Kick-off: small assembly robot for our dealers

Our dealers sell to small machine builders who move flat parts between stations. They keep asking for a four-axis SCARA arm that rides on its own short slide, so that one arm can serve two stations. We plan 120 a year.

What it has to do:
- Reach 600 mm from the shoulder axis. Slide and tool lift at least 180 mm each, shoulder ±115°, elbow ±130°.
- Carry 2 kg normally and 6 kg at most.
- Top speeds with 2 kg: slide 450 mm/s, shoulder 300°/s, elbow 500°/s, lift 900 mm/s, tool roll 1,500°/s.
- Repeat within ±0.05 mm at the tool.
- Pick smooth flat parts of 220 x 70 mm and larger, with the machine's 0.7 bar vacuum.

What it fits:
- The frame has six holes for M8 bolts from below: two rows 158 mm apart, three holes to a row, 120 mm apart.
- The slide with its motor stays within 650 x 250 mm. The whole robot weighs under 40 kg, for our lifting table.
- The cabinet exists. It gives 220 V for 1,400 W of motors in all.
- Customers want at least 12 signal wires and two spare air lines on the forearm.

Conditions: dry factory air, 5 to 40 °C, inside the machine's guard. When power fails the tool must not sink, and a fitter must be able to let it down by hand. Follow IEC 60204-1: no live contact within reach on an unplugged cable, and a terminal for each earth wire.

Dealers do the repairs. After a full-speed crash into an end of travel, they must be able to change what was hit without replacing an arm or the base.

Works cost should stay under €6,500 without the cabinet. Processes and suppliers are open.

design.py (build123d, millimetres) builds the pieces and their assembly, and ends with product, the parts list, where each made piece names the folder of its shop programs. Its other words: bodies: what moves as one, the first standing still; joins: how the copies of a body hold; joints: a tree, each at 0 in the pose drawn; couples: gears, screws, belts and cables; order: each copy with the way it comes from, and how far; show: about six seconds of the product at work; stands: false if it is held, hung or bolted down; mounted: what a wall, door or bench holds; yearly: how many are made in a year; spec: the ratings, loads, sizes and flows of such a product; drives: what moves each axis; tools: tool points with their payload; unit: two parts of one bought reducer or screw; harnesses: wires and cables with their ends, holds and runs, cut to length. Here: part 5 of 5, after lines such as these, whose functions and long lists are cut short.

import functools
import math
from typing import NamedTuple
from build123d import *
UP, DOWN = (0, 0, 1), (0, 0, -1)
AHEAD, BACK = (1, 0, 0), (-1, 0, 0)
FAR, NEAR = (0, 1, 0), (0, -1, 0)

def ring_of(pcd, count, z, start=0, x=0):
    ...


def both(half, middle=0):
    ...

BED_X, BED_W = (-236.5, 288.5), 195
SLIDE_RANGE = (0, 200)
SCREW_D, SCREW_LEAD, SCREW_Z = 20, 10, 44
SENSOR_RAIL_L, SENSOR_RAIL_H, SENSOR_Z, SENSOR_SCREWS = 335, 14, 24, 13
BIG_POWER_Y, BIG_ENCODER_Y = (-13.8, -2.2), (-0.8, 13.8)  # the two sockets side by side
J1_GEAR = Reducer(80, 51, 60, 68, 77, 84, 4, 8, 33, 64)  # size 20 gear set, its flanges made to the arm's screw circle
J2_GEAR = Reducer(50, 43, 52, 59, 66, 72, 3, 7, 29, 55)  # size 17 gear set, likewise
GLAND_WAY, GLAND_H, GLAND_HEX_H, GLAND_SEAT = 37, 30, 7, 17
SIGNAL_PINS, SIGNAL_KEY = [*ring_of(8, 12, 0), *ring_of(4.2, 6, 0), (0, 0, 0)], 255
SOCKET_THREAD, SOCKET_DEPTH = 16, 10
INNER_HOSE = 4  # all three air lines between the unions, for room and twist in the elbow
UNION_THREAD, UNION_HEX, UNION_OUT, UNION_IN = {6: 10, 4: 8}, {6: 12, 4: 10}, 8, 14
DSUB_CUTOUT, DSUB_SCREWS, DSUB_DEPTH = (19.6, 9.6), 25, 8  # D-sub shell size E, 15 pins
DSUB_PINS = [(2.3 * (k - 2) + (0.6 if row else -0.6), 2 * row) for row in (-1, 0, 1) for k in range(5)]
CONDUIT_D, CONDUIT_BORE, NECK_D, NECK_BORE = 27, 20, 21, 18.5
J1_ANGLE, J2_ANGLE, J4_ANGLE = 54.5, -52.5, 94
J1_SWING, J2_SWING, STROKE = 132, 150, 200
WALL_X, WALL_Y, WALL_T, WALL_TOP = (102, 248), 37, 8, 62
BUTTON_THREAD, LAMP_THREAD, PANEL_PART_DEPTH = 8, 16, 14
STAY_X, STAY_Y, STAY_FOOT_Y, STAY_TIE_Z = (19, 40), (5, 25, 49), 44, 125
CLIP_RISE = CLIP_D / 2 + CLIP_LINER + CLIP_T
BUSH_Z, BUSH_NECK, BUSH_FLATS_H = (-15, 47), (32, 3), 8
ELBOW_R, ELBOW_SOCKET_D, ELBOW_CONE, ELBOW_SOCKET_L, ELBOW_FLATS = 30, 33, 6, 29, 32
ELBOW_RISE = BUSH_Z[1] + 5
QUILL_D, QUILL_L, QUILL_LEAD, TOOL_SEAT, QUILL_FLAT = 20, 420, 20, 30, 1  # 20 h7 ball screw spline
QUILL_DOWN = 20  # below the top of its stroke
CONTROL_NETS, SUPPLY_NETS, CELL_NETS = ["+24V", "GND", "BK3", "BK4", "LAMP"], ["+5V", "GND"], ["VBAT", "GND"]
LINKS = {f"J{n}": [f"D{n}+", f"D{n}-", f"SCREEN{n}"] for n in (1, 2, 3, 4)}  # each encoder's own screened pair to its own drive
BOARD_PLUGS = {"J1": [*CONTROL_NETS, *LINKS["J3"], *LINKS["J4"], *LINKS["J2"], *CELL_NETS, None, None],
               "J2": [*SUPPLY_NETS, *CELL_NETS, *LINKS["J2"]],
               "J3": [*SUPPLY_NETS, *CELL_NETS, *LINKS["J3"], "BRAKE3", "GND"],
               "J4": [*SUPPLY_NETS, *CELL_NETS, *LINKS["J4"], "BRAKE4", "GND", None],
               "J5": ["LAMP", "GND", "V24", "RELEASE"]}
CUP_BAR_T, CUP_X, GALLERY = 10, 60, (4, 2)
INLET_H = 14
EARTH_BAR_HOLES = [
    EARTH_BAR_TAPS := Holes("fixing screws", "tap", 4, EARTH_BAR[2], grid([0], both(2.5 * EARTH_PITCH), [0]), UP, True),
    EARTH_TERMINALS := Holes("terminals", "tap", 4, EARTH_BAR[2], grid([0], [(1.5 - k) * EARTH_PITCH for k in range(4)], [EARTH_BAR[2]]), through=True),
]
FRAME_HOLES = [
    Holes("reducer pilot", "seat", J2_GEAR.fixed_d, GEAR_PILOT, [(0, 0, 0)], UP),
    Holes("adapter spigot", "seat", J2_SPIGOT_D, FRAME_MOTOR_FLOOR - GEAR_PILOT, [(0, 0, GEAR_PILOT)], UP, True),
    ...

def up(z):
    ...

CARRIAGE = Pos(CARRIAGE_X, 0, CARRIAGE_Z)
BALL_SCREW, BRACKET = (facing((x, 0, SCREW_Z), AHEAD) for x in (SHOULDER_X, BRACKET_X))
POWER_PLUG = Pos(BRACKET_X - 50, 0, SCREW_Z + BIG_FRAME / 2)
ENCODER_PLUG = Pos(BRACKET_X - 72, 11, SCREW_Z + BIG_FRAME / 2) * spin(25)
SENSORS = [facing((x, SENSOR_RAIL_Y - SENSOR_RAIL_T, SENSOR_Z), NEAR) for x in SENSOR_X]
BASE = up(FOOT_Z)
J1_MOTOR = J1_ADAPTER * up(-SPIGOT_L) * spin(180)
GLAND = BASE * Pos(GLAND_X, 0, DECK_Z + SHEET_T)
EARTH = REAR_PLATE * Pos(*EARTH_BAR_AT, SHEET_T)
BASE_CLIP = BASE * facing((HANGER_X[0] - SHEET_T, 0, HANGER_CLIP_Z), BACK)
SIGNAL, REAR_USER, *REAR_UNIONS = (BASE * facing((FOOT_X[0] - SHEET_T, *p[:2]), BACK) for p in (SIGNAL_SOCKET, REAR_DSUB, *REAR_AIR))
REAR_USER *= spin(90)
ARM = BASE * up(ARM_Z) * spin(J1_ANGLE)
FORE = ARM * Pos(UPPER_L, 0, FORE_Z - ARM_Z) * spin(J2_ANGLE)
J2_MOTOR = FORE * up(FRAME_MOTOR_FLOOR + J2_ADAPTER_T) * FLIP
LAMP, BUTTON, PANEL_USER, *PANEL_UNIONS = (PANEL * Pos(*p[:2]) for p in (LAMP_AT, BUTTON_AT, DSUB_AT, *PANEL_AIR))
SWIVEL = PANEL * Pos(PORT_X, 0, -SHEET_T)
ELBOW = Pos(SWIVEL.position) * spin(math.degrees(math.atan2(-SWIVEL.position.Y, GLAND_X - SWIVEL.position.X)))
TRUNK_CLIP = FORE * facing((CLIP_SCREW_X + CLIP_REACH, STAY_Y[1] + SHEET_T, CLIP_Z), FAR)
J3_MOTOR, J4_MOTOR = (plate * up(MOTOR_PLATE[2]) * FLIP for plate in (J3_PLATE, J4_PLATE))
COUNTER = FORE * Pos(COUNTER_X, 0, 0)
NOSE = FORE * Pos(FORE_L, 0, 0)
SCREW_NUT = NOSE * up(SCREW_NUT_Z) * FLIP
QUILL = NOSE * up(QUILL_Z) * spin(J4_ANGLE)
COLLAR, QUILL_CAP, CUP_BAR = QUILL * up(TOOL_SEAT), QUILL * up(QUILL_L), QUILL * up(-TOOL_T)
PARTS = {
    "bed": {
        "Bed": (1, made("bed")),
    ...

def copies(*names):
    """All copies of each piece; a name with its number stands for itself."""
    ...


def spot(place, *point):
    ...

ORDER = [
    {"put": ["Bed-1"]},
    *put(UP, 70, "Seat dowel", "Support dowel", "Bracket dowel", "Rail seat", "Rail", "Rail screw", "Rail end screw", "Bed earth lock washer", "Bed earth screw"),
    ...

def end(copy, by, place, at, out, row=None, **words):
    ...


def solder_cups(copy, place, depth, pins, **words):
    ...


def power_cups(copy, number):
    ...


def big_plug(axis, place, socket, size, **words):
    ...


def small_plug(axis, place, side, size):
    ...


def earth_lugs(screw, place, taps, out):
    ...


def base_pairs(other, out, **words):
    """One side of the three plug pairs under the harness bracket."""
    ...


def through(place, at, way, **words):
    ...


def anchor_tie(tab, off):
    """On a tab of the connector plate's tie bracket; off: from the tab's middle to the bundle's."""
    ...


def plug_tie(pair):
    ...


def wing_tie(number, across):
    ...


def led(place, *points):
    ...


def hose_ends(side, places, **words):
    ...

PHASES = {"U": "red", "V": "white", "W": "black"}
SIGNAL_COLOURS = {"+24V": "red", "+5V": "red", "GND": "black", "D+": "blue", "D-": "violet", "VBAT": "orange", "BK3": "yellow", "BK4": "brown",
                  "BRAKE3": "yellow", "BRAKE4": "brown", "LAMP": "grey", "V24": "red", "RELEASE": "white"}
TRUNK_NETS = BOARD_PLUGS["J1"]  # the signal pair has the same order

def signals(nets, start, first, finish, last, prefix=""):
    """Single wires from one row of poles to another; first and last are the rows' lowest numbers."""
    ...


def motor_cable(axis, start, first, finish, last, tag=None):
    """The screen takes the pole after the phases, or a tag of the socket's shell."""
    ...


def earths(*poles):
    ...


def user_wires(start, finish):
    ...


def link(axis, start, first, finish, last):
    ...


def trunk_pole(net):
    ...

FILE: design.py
# It is soldered to the connector plate, with a shrink sleeve on every cup, tied and tested on the bench, and only plugged on the robot.
BASE_HARNESS = {
    "name": "Base", "after": "Socket nut-1",
    "ends": {
        "power 1": power_cups("Power socket", 0),
        "power 2": power_cups("Quill power socket", 1),
        "signal": solder_cups("Signal socket", SIGNAL, SOCKET_DEPTH, SIGNAL_PINS),
        "base user": solder_cups("Base D-sub", REAR_USER, DSUB_DEPTH, DSUB_PINS),
        **earth_lugs("Earth screw", EARTH, EARTH_TERMINALS, AHEAD),
        "J1": big_plug("J1", J1_MOTOR, BIG_POWER_Y, "2x3"), "J1 encoder": big_plug("J1", J1_MOTOR, BIG_ENCODER_Y, "2x4"),
        **base_pairs("Main", DOWN),
    },
    "holds": {
        "power tie": anchor_tie(0, 5.5), "earth tie": anchor_tie(0, -2.7), "signal tie": anchor_tie(1, 4.7), "user tie": anchor_tie(1, -2.9),
        "power fork": through(BASE, (-32, -1, 55), (0.6, 0, -1)),
    },
    "runs": [
        *[[f"earth {k}", length, "earth tie"] for k, length in enumerate((54, 46, 41, 40), 1)],
        ["earth tie", 35, "power fork"],
        ["power 1", 41, "power tie"],
        ["power 2", 42, "power tie"],
        ["power tie", 33, "power fork"],
        ["power fork", 150, *led(BASE, (-20, -8, 34), (-14, -2, 14), (-20, 18, 14), (-30, 20, 36), (-34, 11, 58)), "J1"],
        ["power fork", 110, *led(BASE, (-18, -2, 26), (-30, 9, 5), (-45, 19, 14)), "power pair"],
        ["signal", 38, "signal tie"],
        ["signal tie", 140, *led(BASE, (-36, -10, 27), (-14, -14, 28), (-14, -13, 46), (-30, -9, 58)), "J1 encoder"],
        ["signal tie", 145, *led(BASE, (-30, -12, 37), (-12, -20, 24), (-26, -21, 5), (-45, -19, 16)), "signal pair"],
        ["base user", 42, "user tie"],
        ["user tie", 95, *led(BASE, (-54, -13, 22), (-50, -23, 7), (-46, -32, 22)), "user pair"],
    ],
    "wires": [
        *earths("power 1.7", "power 2.8", "J1.5", "power pair.13"),
        *signals(CONTROL_NETS, "signal", 1, "signal pair", 1),
        *signals(SUPPLY_NETS, "signal", 15, "J1 encoder", 1, "J1 "),
        *signals(CELL_NETS, "signal pair", trunk_pole("VBAT"), "J1 encoder", 3),
        *user_wires("base user", "user pair"),
    ],
    "cables": [
        motor_cable("J1", "power 1", 1, "J1", 1, tag=8), motor_cable("J2", "power 1", 4, "power pair", 1, tag=9),
        motor_cable("J3", "power 2", 1, "power pair", 5, tag=9), motor_cable("J4", "power 2", 4, "power pair", 9, tag=10),
        link("J1", "signal", 17, "J1 encoder", 5),
        *[link(axis, "signal", trunk_pole(LINKS[axis][0]), "signal pair", trunk_pole(LINKS[axis][0])) for axis in ("J2", "J3", "J4")],
    ],
}
# Three screened motor cables, three screened pairs, loose fine wires and three 4 mm hoses, greased: 13 mm across, 49% of the
# elbow's bore. Gland and elbow latch only the conduit; the bundle turns in them, and is gripped by the two clips, 960 mm apart.
# J1 and J2 together twist it by 265 degrees a metre, and the hoses, which are the stiffest, bear 500.
# Under the swivel it hangs in an upright loop that could take J2's twist alone.
MAIN_HARNESS = {
    "name": "Main", "after": "@user panel",
    "ends": {
        **base_pairs("Base", UP, fitted_in_place=True),
        **hose_ends("Base", REAR_UNIONS),
        **earth_lugs("Forearm earth screw", FORE, FRAME_EARTH_TAPS, BACK),
        "J2": big_plug("J2", J2_MOTOR, BIG_POWER_Y, "2x3"), "J3": small_plug("J3", J3_MOTOR, -1, "2x3"), "J4": small_plug("J4", J4_MOTOR, -1, "2x3"),
        "board": {"board": "Battery board-1", "ref": "J1"},
        "panel user": solder_cups("Panel D-sub", PANEL_USER, DSUB_DEPTH, DSUB_PINS),
        **hose_ends("Panel", PANEL_UNIONS),
    },
    "holds": {
        # The conduit ends on the floor of the gland's socket, whose latch holds it; the bundle runs on through it, ungripped.
        "gland": through(GLAND, (0, 0, GLAND_H - GLAND_SEAT + 0.5), UP),
        "elbow": through(ELBOW, (ELBOW_R + ELBOW_CONE + ELBOW_SOCKET_L - GLAND_SEAT, 0, ELBOW_RISE + ELBOW_R), AHEAD, by="Conduit elbow-1", after="Conduit elbow-1"),
        "base clip": through(BASE_CLIP, (0, 0, CLIP_RISE), FAR, by="Base clip liner-1", after="Base clip liner-1"),
        **{f"{name} tie": plug_tie(f"{name} pair") for name in ("power", "signal", "user")},
        "clip": through(TRUNK_CLIP, (0, 0, CLIP_RISE), FAR, by="Harness clip liner-1"),
        "stay": through(FORE, (sum(STAY_X) / 2, STAY_Y[1] - 3, STAY_TIE_Z), AHEAD, tie="Panel stay-1"),
        "earth fork": through(FORE, (24, -33, 55), DOWN),
    },
    "runs": [
        {"via": ["gland", 556, [-60, 21, 465], [15, 95, 580], "elbow"], "cover": f"white sleeve {CONDUIT_D - 2}"},
        ["gland", 40.5, "base clip"],
        ["base clip", 75, "power tie", 20, "power pair"],
        ["base clip", 75, "signal tie", 23, "signal pair"],
        ["base clip", 80, "user tie", 27, "user pair"],
        # The hoses are long enough to hold the connector plate 45 mm off.
        ["base clip", 130, *led(BASE, (-72, 18, 98), (-56, 31, 68)), "base air 1"],
        ["base clip", 120, *led(BASE, (-80, 2, 100), (-66, 5, 84), (-52, 9, 96), (-66, 12, 108)), "base air 2"],
        ["base clip", 110, *led(BASE, (-72, 18, 100), (-60, 30, 80)), "base air 3"],
        ["elbow", 363, *led(ELBOW, (ELBOW_R, 0, ELBOW_RISE + ELBOW_R), (8.8, 0, ELBOW_RISE + 21.2), (0, 0, ELBOW_RISE), (0, 0, BUSH_Z[0])),
         *led(FORE, (2, 19, 132), (13, 38, 95), (26, 40, 64), (52, 40, 53), (79, 39, 64), (89, 37, 90)), "clip"],
        ["clip", 85, "panel user"],
        *[["clip", length, f"panel air {k}"] for k, length in enumerate((68, 90, 75), 1)],
        ["clip", 90, *led(FORE, (76, 30, 142), (52, 24, 138)), "stay"],
        ["clip", 148, *led(FORE, (78, 28, 150), (52, 14, 148), (36, 8, 118)), "J2"],
        ["stay", 125, *led(FORE, (12, 6, 120), (16, -22, 112), (24, -32, 90)), "earth fork"],
        *[["earth fork", 35, f"earth {k}"] for k in (1, 2, 3, 4)],
        ["clip", 135, *led(FORE, (75, 36, 150), (56, 35, 130), (63, 32, 105)), "J4"],
        ["clip", 75, "J3"],
        ["clip", 140, *led(FORE, (112, 36, 146)), "board"],
    ],
    "wires": [
        *earths("power pair.13", "J2.5", "J3.5", "J4.5"),
        *signals(TRUNK_NETS, "signal pair", 1, "board", 1),
        *user_wires("user pair", "panel user"),
    ],
    "cables": [
        *[motor_cable(axis, "power pair", 4 * k + 1, axis, 1) for k, axis in enumerate(("J2", "J3", "J4"))],
        *[link(axis, "signal pair", trunk_pole(LINKS[axis][0]), "board", trunk_pole(LINKS[axis][0])) for axis in ("J2", "J3", "J4")],
        *[{"kind": f"PU hose {INNER_HOSE} mm", "d": INNER_HOSE, "from": f"base air {k}", "to": f"panel air {k}"} for k in (1, 2, 3)],
    ],
}
# It is tied along the user panel's wing, on the other side of the motors from their cables.
SIGNAL_HARNESS = {
    "name": "Signals", "after": "@user panel",
    "ends": {
        **{f"board {ref}": {"board": "Battery board-1", "ref": ref} for ref in ("J2", "J3", "J4", "J5")},
        "J2": big_plug("J2", J2_MOTOR, BIG_ENCODER_Y, "2x4"), "J3": small_plug("J3", J3_MOTOR, 1, "2x5"), "J4": small_plug("J4", J4_MOTOR, 1, "2x5"),
        "lamp": solder_cups("Status lamp", LAMP, PANEL_PART_DEPTH, ring_of(6, 2, 0, 90)),
        "button": solder_cups("Brake release button", BUTTON, PANEL_PART_DEPTH, ring_of(4, 2, 0, 90)),
    },
    "holds": {"rear tie": wing_tie(0, 4.4), "motor tie": wing_tie(1, 7), "board tie": wing_tie(2, 7)},
    "runs": [
        ["J2", 90, "rear tie"],
        ["button", 55, "rear tie"],
        ["rear tie", 41, "motor tie"],
        ["J4", 85, "motor tie"],
        ["lamp", 65, "motor tie"],
        {"via": ["motor tie", 45, "board tie"], "cover": "braid"},
        ["J3", 44, "board tie"],
        *[["board tie", length, f"board {ref}"] for ref, length in (("J2", 70), ("J3", 55), ("J4", 60), ("J5", 75))],
    ],
    "wires": [
        *[wire for axis in ("J2", "J3", "J4") for wire in signals(BOARD_PLUGS[axis], f"board {axis}", 1, axis, 1)],
        *signals(BOARD_PLUGS["J5"][:2], "board J5", 1, "lamp", 1), *signals(BOARD_PLUGS["J5"][2:], "board J5", 3, "button", 1),
    ],
    "cables": [link(axis, f"board {axis}", 5, axis, 5) for axis in ("J2", "J3", "J4")],
}


# The hose arches from the panel into the hollow quill, and twists along it as J4 turns; it is plugged in before the tool goes on.
TOOL_HOSE = {
    "name": "Tool vacuum", "after": "Connector plate screw-1",
    "ends": {"panel": end("Panel small air union", "fitting", PANEL_UNIONS[2], (0, 0, UNION_OUT), UP), "tool": end("Vacuum inlet", "fitting", QUILL, (0, 0, INLET_H), UP)},
    "runs": [["panel", 850, *led(FORE, (100, 0, 300), (200, 0, 400)), *led(QUILL, (0, 0, QUILL_L + 30), (0, 0, QUILL_L / 2)), "tool"]],
    "cables": [{"kind": "white PU hose 4 mm", "d": 4, "from": "panel", "to": "tool"}],
}


def sensor_lead(number, place):
    """It drops past the bed's edge into the machine's duct."""
    return {"name": f"Slot sensor {number}", "after": "Sensor screw-1",
            "ends": {"sensor": end(f"Slot sensor-{number}", "lead", place, (0, -6, 2.5), NEAR), "cabinet": {"by": "open", "at": spot(place, 0, 1 - SENSOR_Z, 2.5), "out": list(UP)}},
            "runs": [["sensor", 17, "cabinet"]],
            "cables": [{"kind": "3x0.08 sensor cable", "d": 2.8, "from": "sensor", "to": "cabinet",
                        "cores": [[net, str(k + 1), str(k + 1), colour, 0.02] for k, (net, colour) in enumerate((("+24V", "brown"), ("GND", "blue"), (f"LIMIT{number}", "black")))]}]}


def slide_cable(name, unit, plug, place, mouth, length, drop_x, kind, d, cores):
    """It drops behind the bed into the machine's duct."""
    return {"name": name, "after": "Slide motor screw-1",
            "ends": {"motor": end(unit, f"M17 {len(cores)}", place, mouth, AHEAD, drawn=plug), "cabinet": {"by": "open", "at": [drop_x, BED_W / 2 + 6, 1], "out": list(UP)}},
            "runs": [["motor", length, "cabinet"]],
            "cables": [{"kind": kind, "d": d, "from": "motor", "to": "cabinet", "cores": [[net, str(k + 1), str(k + 1), *rest] for k, (net, *rest) in enumerate(cores)]}]}


HARNESSES = [
    MAIN_HARNESS, SIGNAL_HARNESS, BASE_HARNESS, TOOL_HOSE, *[sensor_lead(k + 1, place) for k, place in enumerate(SENSORS)],
    slide_cable("Slide power", "Slide motor", "Slide connector nut-1", POWER_PLUG, (18, 0, 9.5), 175, -185, "4x0.5 grey screened servo cable", 6.3,
                [*[(f"Slide {phase}", colour, 2.8) for phase, colour in PHASES.items()], ("PE", "green-yellow", 0)]),
    slide_cable("Slide encoder", "Slide encoder", "Slide encoder connector-1", ENCODER_PLUG, (10, 0, 8.5), 145, -215, "6x0.14 grey screened encoder cable", 5.8,
                [(f"Slide {net}", SIGNAL_COLOURS[net], 0.1) for net in (*SUPPLY_NETS, *CELL_NETS, "D+", "D-")]),
]


# ================================================================ the product
def hinge(name, on, moves, place, swing=None, angle=0, axis=UP):
    return {"name": name, "type": "hinge", "on": on, "moves": moves, "at": spot(place), "axis": list(axis), **({"range": list(both(swing, -angle))} if swing else {})}


def reach(slide, j1, j2, j4, seconds):
    """Travel with the quill raised, then dip to pick or place."""
    return [{"move": {"slide": slide, "J1": j1, "J2": j2, "J4": j4}, "seconds": seconds}, {"move": {"J3": -170}, "seconds": 0.6}, {"move": {"J3": 0}, "seconds": 0.6}]


TOOL_POINT = spot(CUP_BAR, 0, 0, -CUP_BAR_T)

product = {
    "name": "Four-axis SCARA robot on a ball screw slide",
    "yearly": 120,
    "pieces": {name: entry for pieces in PARTS.values() for name, (_, entry) in pieces.items()},
    "bodies": {body: copies(*pieces) for body, pieces in PARTS.items()},
    "joins": [
        *[[pin, seat, "press"] for pins, seat in (
            ("Seat dowel", "Bed-1"), ("Support dowel", "Bed-1"), ("Bracket dowel", "Bed-1"), ("Housing dowel", "Nut housing-1"),
            ("Foot dowel", "Carriage-1"), ("J1 adapter dowel", "Base-1"), ("J1 buffer", "Upper arm-1"), ("J1 striker", "J1 buffer-1"),
            ("Nut seat dowel", "Forearm frame-1"), ("Panel clinch nut", "User panel-1"), ("Hose bush", "Top collar-1"),
            ("Harness clip nut", "Panel stay-1"), ("Base clip nut", "Harness bracket-1"), ("Barb cap", "Vacuum barb-1")) for pin in copies(pins)],
        *[[buffer, seat, "glue"] for buffers, seat in (
            ("Rear slide buffer", "Screw support-1"), ("Slide buffer", "Screw support-2"),
            ("J2 buffer", "J2 striker-1"), ("J3 buffer-1", "Stop collar-1"), ("J3 buffer-2", "Top collar-1")) for buffer in copies(buffers)],
        ["Cup bar-1", "Tool plate-1", "glue"],  # flange sealant round the gallery; the screws do the holding
        ["Vacuum cup-1", "Cup back-1", "glue"],  # bonded by the cup's maker
        ["Coupling-1", "Ball screw-1", "clamp"], ["Coupling-1", "Slide rotor-1", "clamp"],
        ["Screw circlip-1", "Ball screw-1", "snap"], ["Swivel circlip-1", "Swivel bush-1", "snap"],
        *[[ring, "Countershaft holder-1", "press"] for ring in copies("Countershaft bearing outer ring")],
        ["Stop collar-1", "Quill-1", "clamp"], ["Tool clamp-1", "Quill-1", "clamp"],
    ],
    "joints": [
        {"name": "slide", "type": "slide", "on": "bed", "moves": "carriage", "at": spot(CARRIAGE), "axis": list(AHEAD), "range": list(SLIDE_RANGE)},
        hinge("ball screw", "bed", "ball screw", BALL_SCREW, axis=AHEAD),
        hinge("J1", "carriage", "upper arm", ARM, J1_SWING, J1_ANGLE),
        hinge("J1 input", "carriage", "J1 input", J1_MOTOR),
        hinge("gland swivel", "carriage", "gland socket", GLAND, J1_SWING, J1_ANGLE),
        # Near the ends of J2 the long tool can meet the base, and lowered it can meet the slide: the controller keeps it out of both.
        hinge("J2", "upper arm", "forearm", FORE, J2_SWING, J2_ANGLE),
        hinge("J2 input", "forearm", "J2 input", J2_MOTOR),
        hinge("swivel", "forearm", "conduit elbow", SWIVEL, J2_SWING, -J2_ANGLE),
        hinge("J4", "forearm", "spline nut", NOSE, 360),
        hinge("countershaft", "forearm", "countershaft", COUNTER * up(WALL_TOP)),
        hinge("J4 rotor", "forearm", "J4 rotor", J4_MOTOR),
        {"name": "J3", "type": "slide", "on": "spline nut", "moves": "quill", "at": spot(NOSE), "axis": list(UP), "range": [QUILL_DOWN - STROKE, QUILL_DOWN]},
        hinge("screw nut", "forearm", "screw nut", SCREW_NUT),
        hinge("J3 rotor", "forearm", "J3 rotor", J3_MOTOR),
    ],
    "couples": [
        {"follows": "ball screw", "drive": "slide", "ratio": -360 / SCREW_LEAD, "between": ["Ball screw-1", "Ball nut-1"], "unit": True},
        {"follows": "J1 input", "drive": "J1", "ratio": -J1_GEAR.ratio, "between": ["J1 wave generator-1", "J1 flexspline-1"], "unit": True},
        {"follows": "J2 input", "drive": "J2", "ratio": J2_GEAR.ratio, "between": ["J2 wave generator-1", "J2 flexspline-1"], "unit": True},
        {"follows": "screw nut", "drive": "J3", "ratio": -360 / QUILL_LEAD, "between": ["Screw nut-1", "Quill-1"], "unit": True},
        {"follows": "J3 rotor", "drive": "screw nut", "between": ["J3 motor pulley-1", "J3 nut pulley-1"], "belt": "J3 belt-1"},
        {"follows": "countershaft", "drive": "J4", "between": ["Countershaft small pulley-1", "J4 nut pulley-1"], "belt": "J4 output belt-1"},
        {"follows": "J4 rotor", "drive": "countershaft", "between": ["J4 motor pulley-1", "Countershaft large pulley-1"], "belt": "J4 motor belt-1"},
        # The elbow swivels freely and the conduit points it at the gland: against J2, and by up to 15 degrees more with J1
        {"follows": "swivel", "drive": "J2", "ratio": -1, "cable": True},
        # The gland's socket swivels freely too: the conduit's arch turns it by 119 degrees for J1's 132, and so is not wrung.
        {"follows": "gland swivel", "drive": "J1", "ratio": 0.9, "cable": True},
    ],
    # Rated: the motor's torque through the gearing, or the reducer's limit for average torque where that is less.
    # Peak: three times the motor's, but the drives hold J1 and J2 to their reducers' limits and J4 to its output belt's 210 N.
    # Speed: each axis's own top speed. The controller slows joint moves to these torques, by payload and by the bend of the elbow.
    # The J3 brake holds 165 N; quill and tool weigh 34 N with the rated 2 kg and 73 N with 6 kg.
    "drives": [
        {"joint": "slide", "by": ["Slide motor-1", "Slide rotor-1"], "rated": 700, "peak": 2100, "speed": 500},
        {"joint": "J1", "by": ["J1 motor-1", "J1 rotor-1"], "rated": 55, "peak": 96, "speed": 375},
        {"joint": "J2", "by": ["J2 motor-1", "J2 rotor-1"], "rated": 30, "peak": 44, "speed": 600},
        {"joint": "J3", "by": ["J3 motor-1", "J3 rotor-1"], "rated": 135, "peak": 400, "speed": 1100, "brake": True, "with": "J4"},
        {"joint": "J4", "by": ["J4 motor-1", "J4 rotor-1"], "rated": 3.4, "peak": 6, "speed": 2000, "brake": True},
    ],
    # For a margin of 1.5 on the cup's grip, the controller keeps the tool under 70 m/s2 with 2 kg and 20 m/s2 with 6 kg.
    "tools": [{"on": "Cup bar-1", "at": TOOL_POINT, "payload_kg": 6}],
    "harnesses": HARNESSES,
    "order": ORDER,
    "show": [*reach(0, 20, -25, 60, 0.8), *reach(200, -135, 115, -90, 1.8), {"move": {"slide": 0, "J1": 0, "J2": 0, "J4": 0}, "seconds": 1.6}],
    "stands": False,  # bolted to a machine frame, inside its guard: screw, coupling and quill run open
    "mounted": ["Bed-1"],
    "spec": {"grams": 32600, "volts": 220, "watts": 1400, "loads": [{"on": "Tool plate-1", "newtons": 100, "way": list(UP), "at": spot(QUILL)}],
             "flows": [{"of": "air", "bar": 0.7, "in": spot(QUILL, 0, 0, INLET_H - 2), "out": spot(CUP_BAR, x, 0, -CUP_BAR_T - 8), "bore": 1.5} for x in both(CUP_X)]},
}
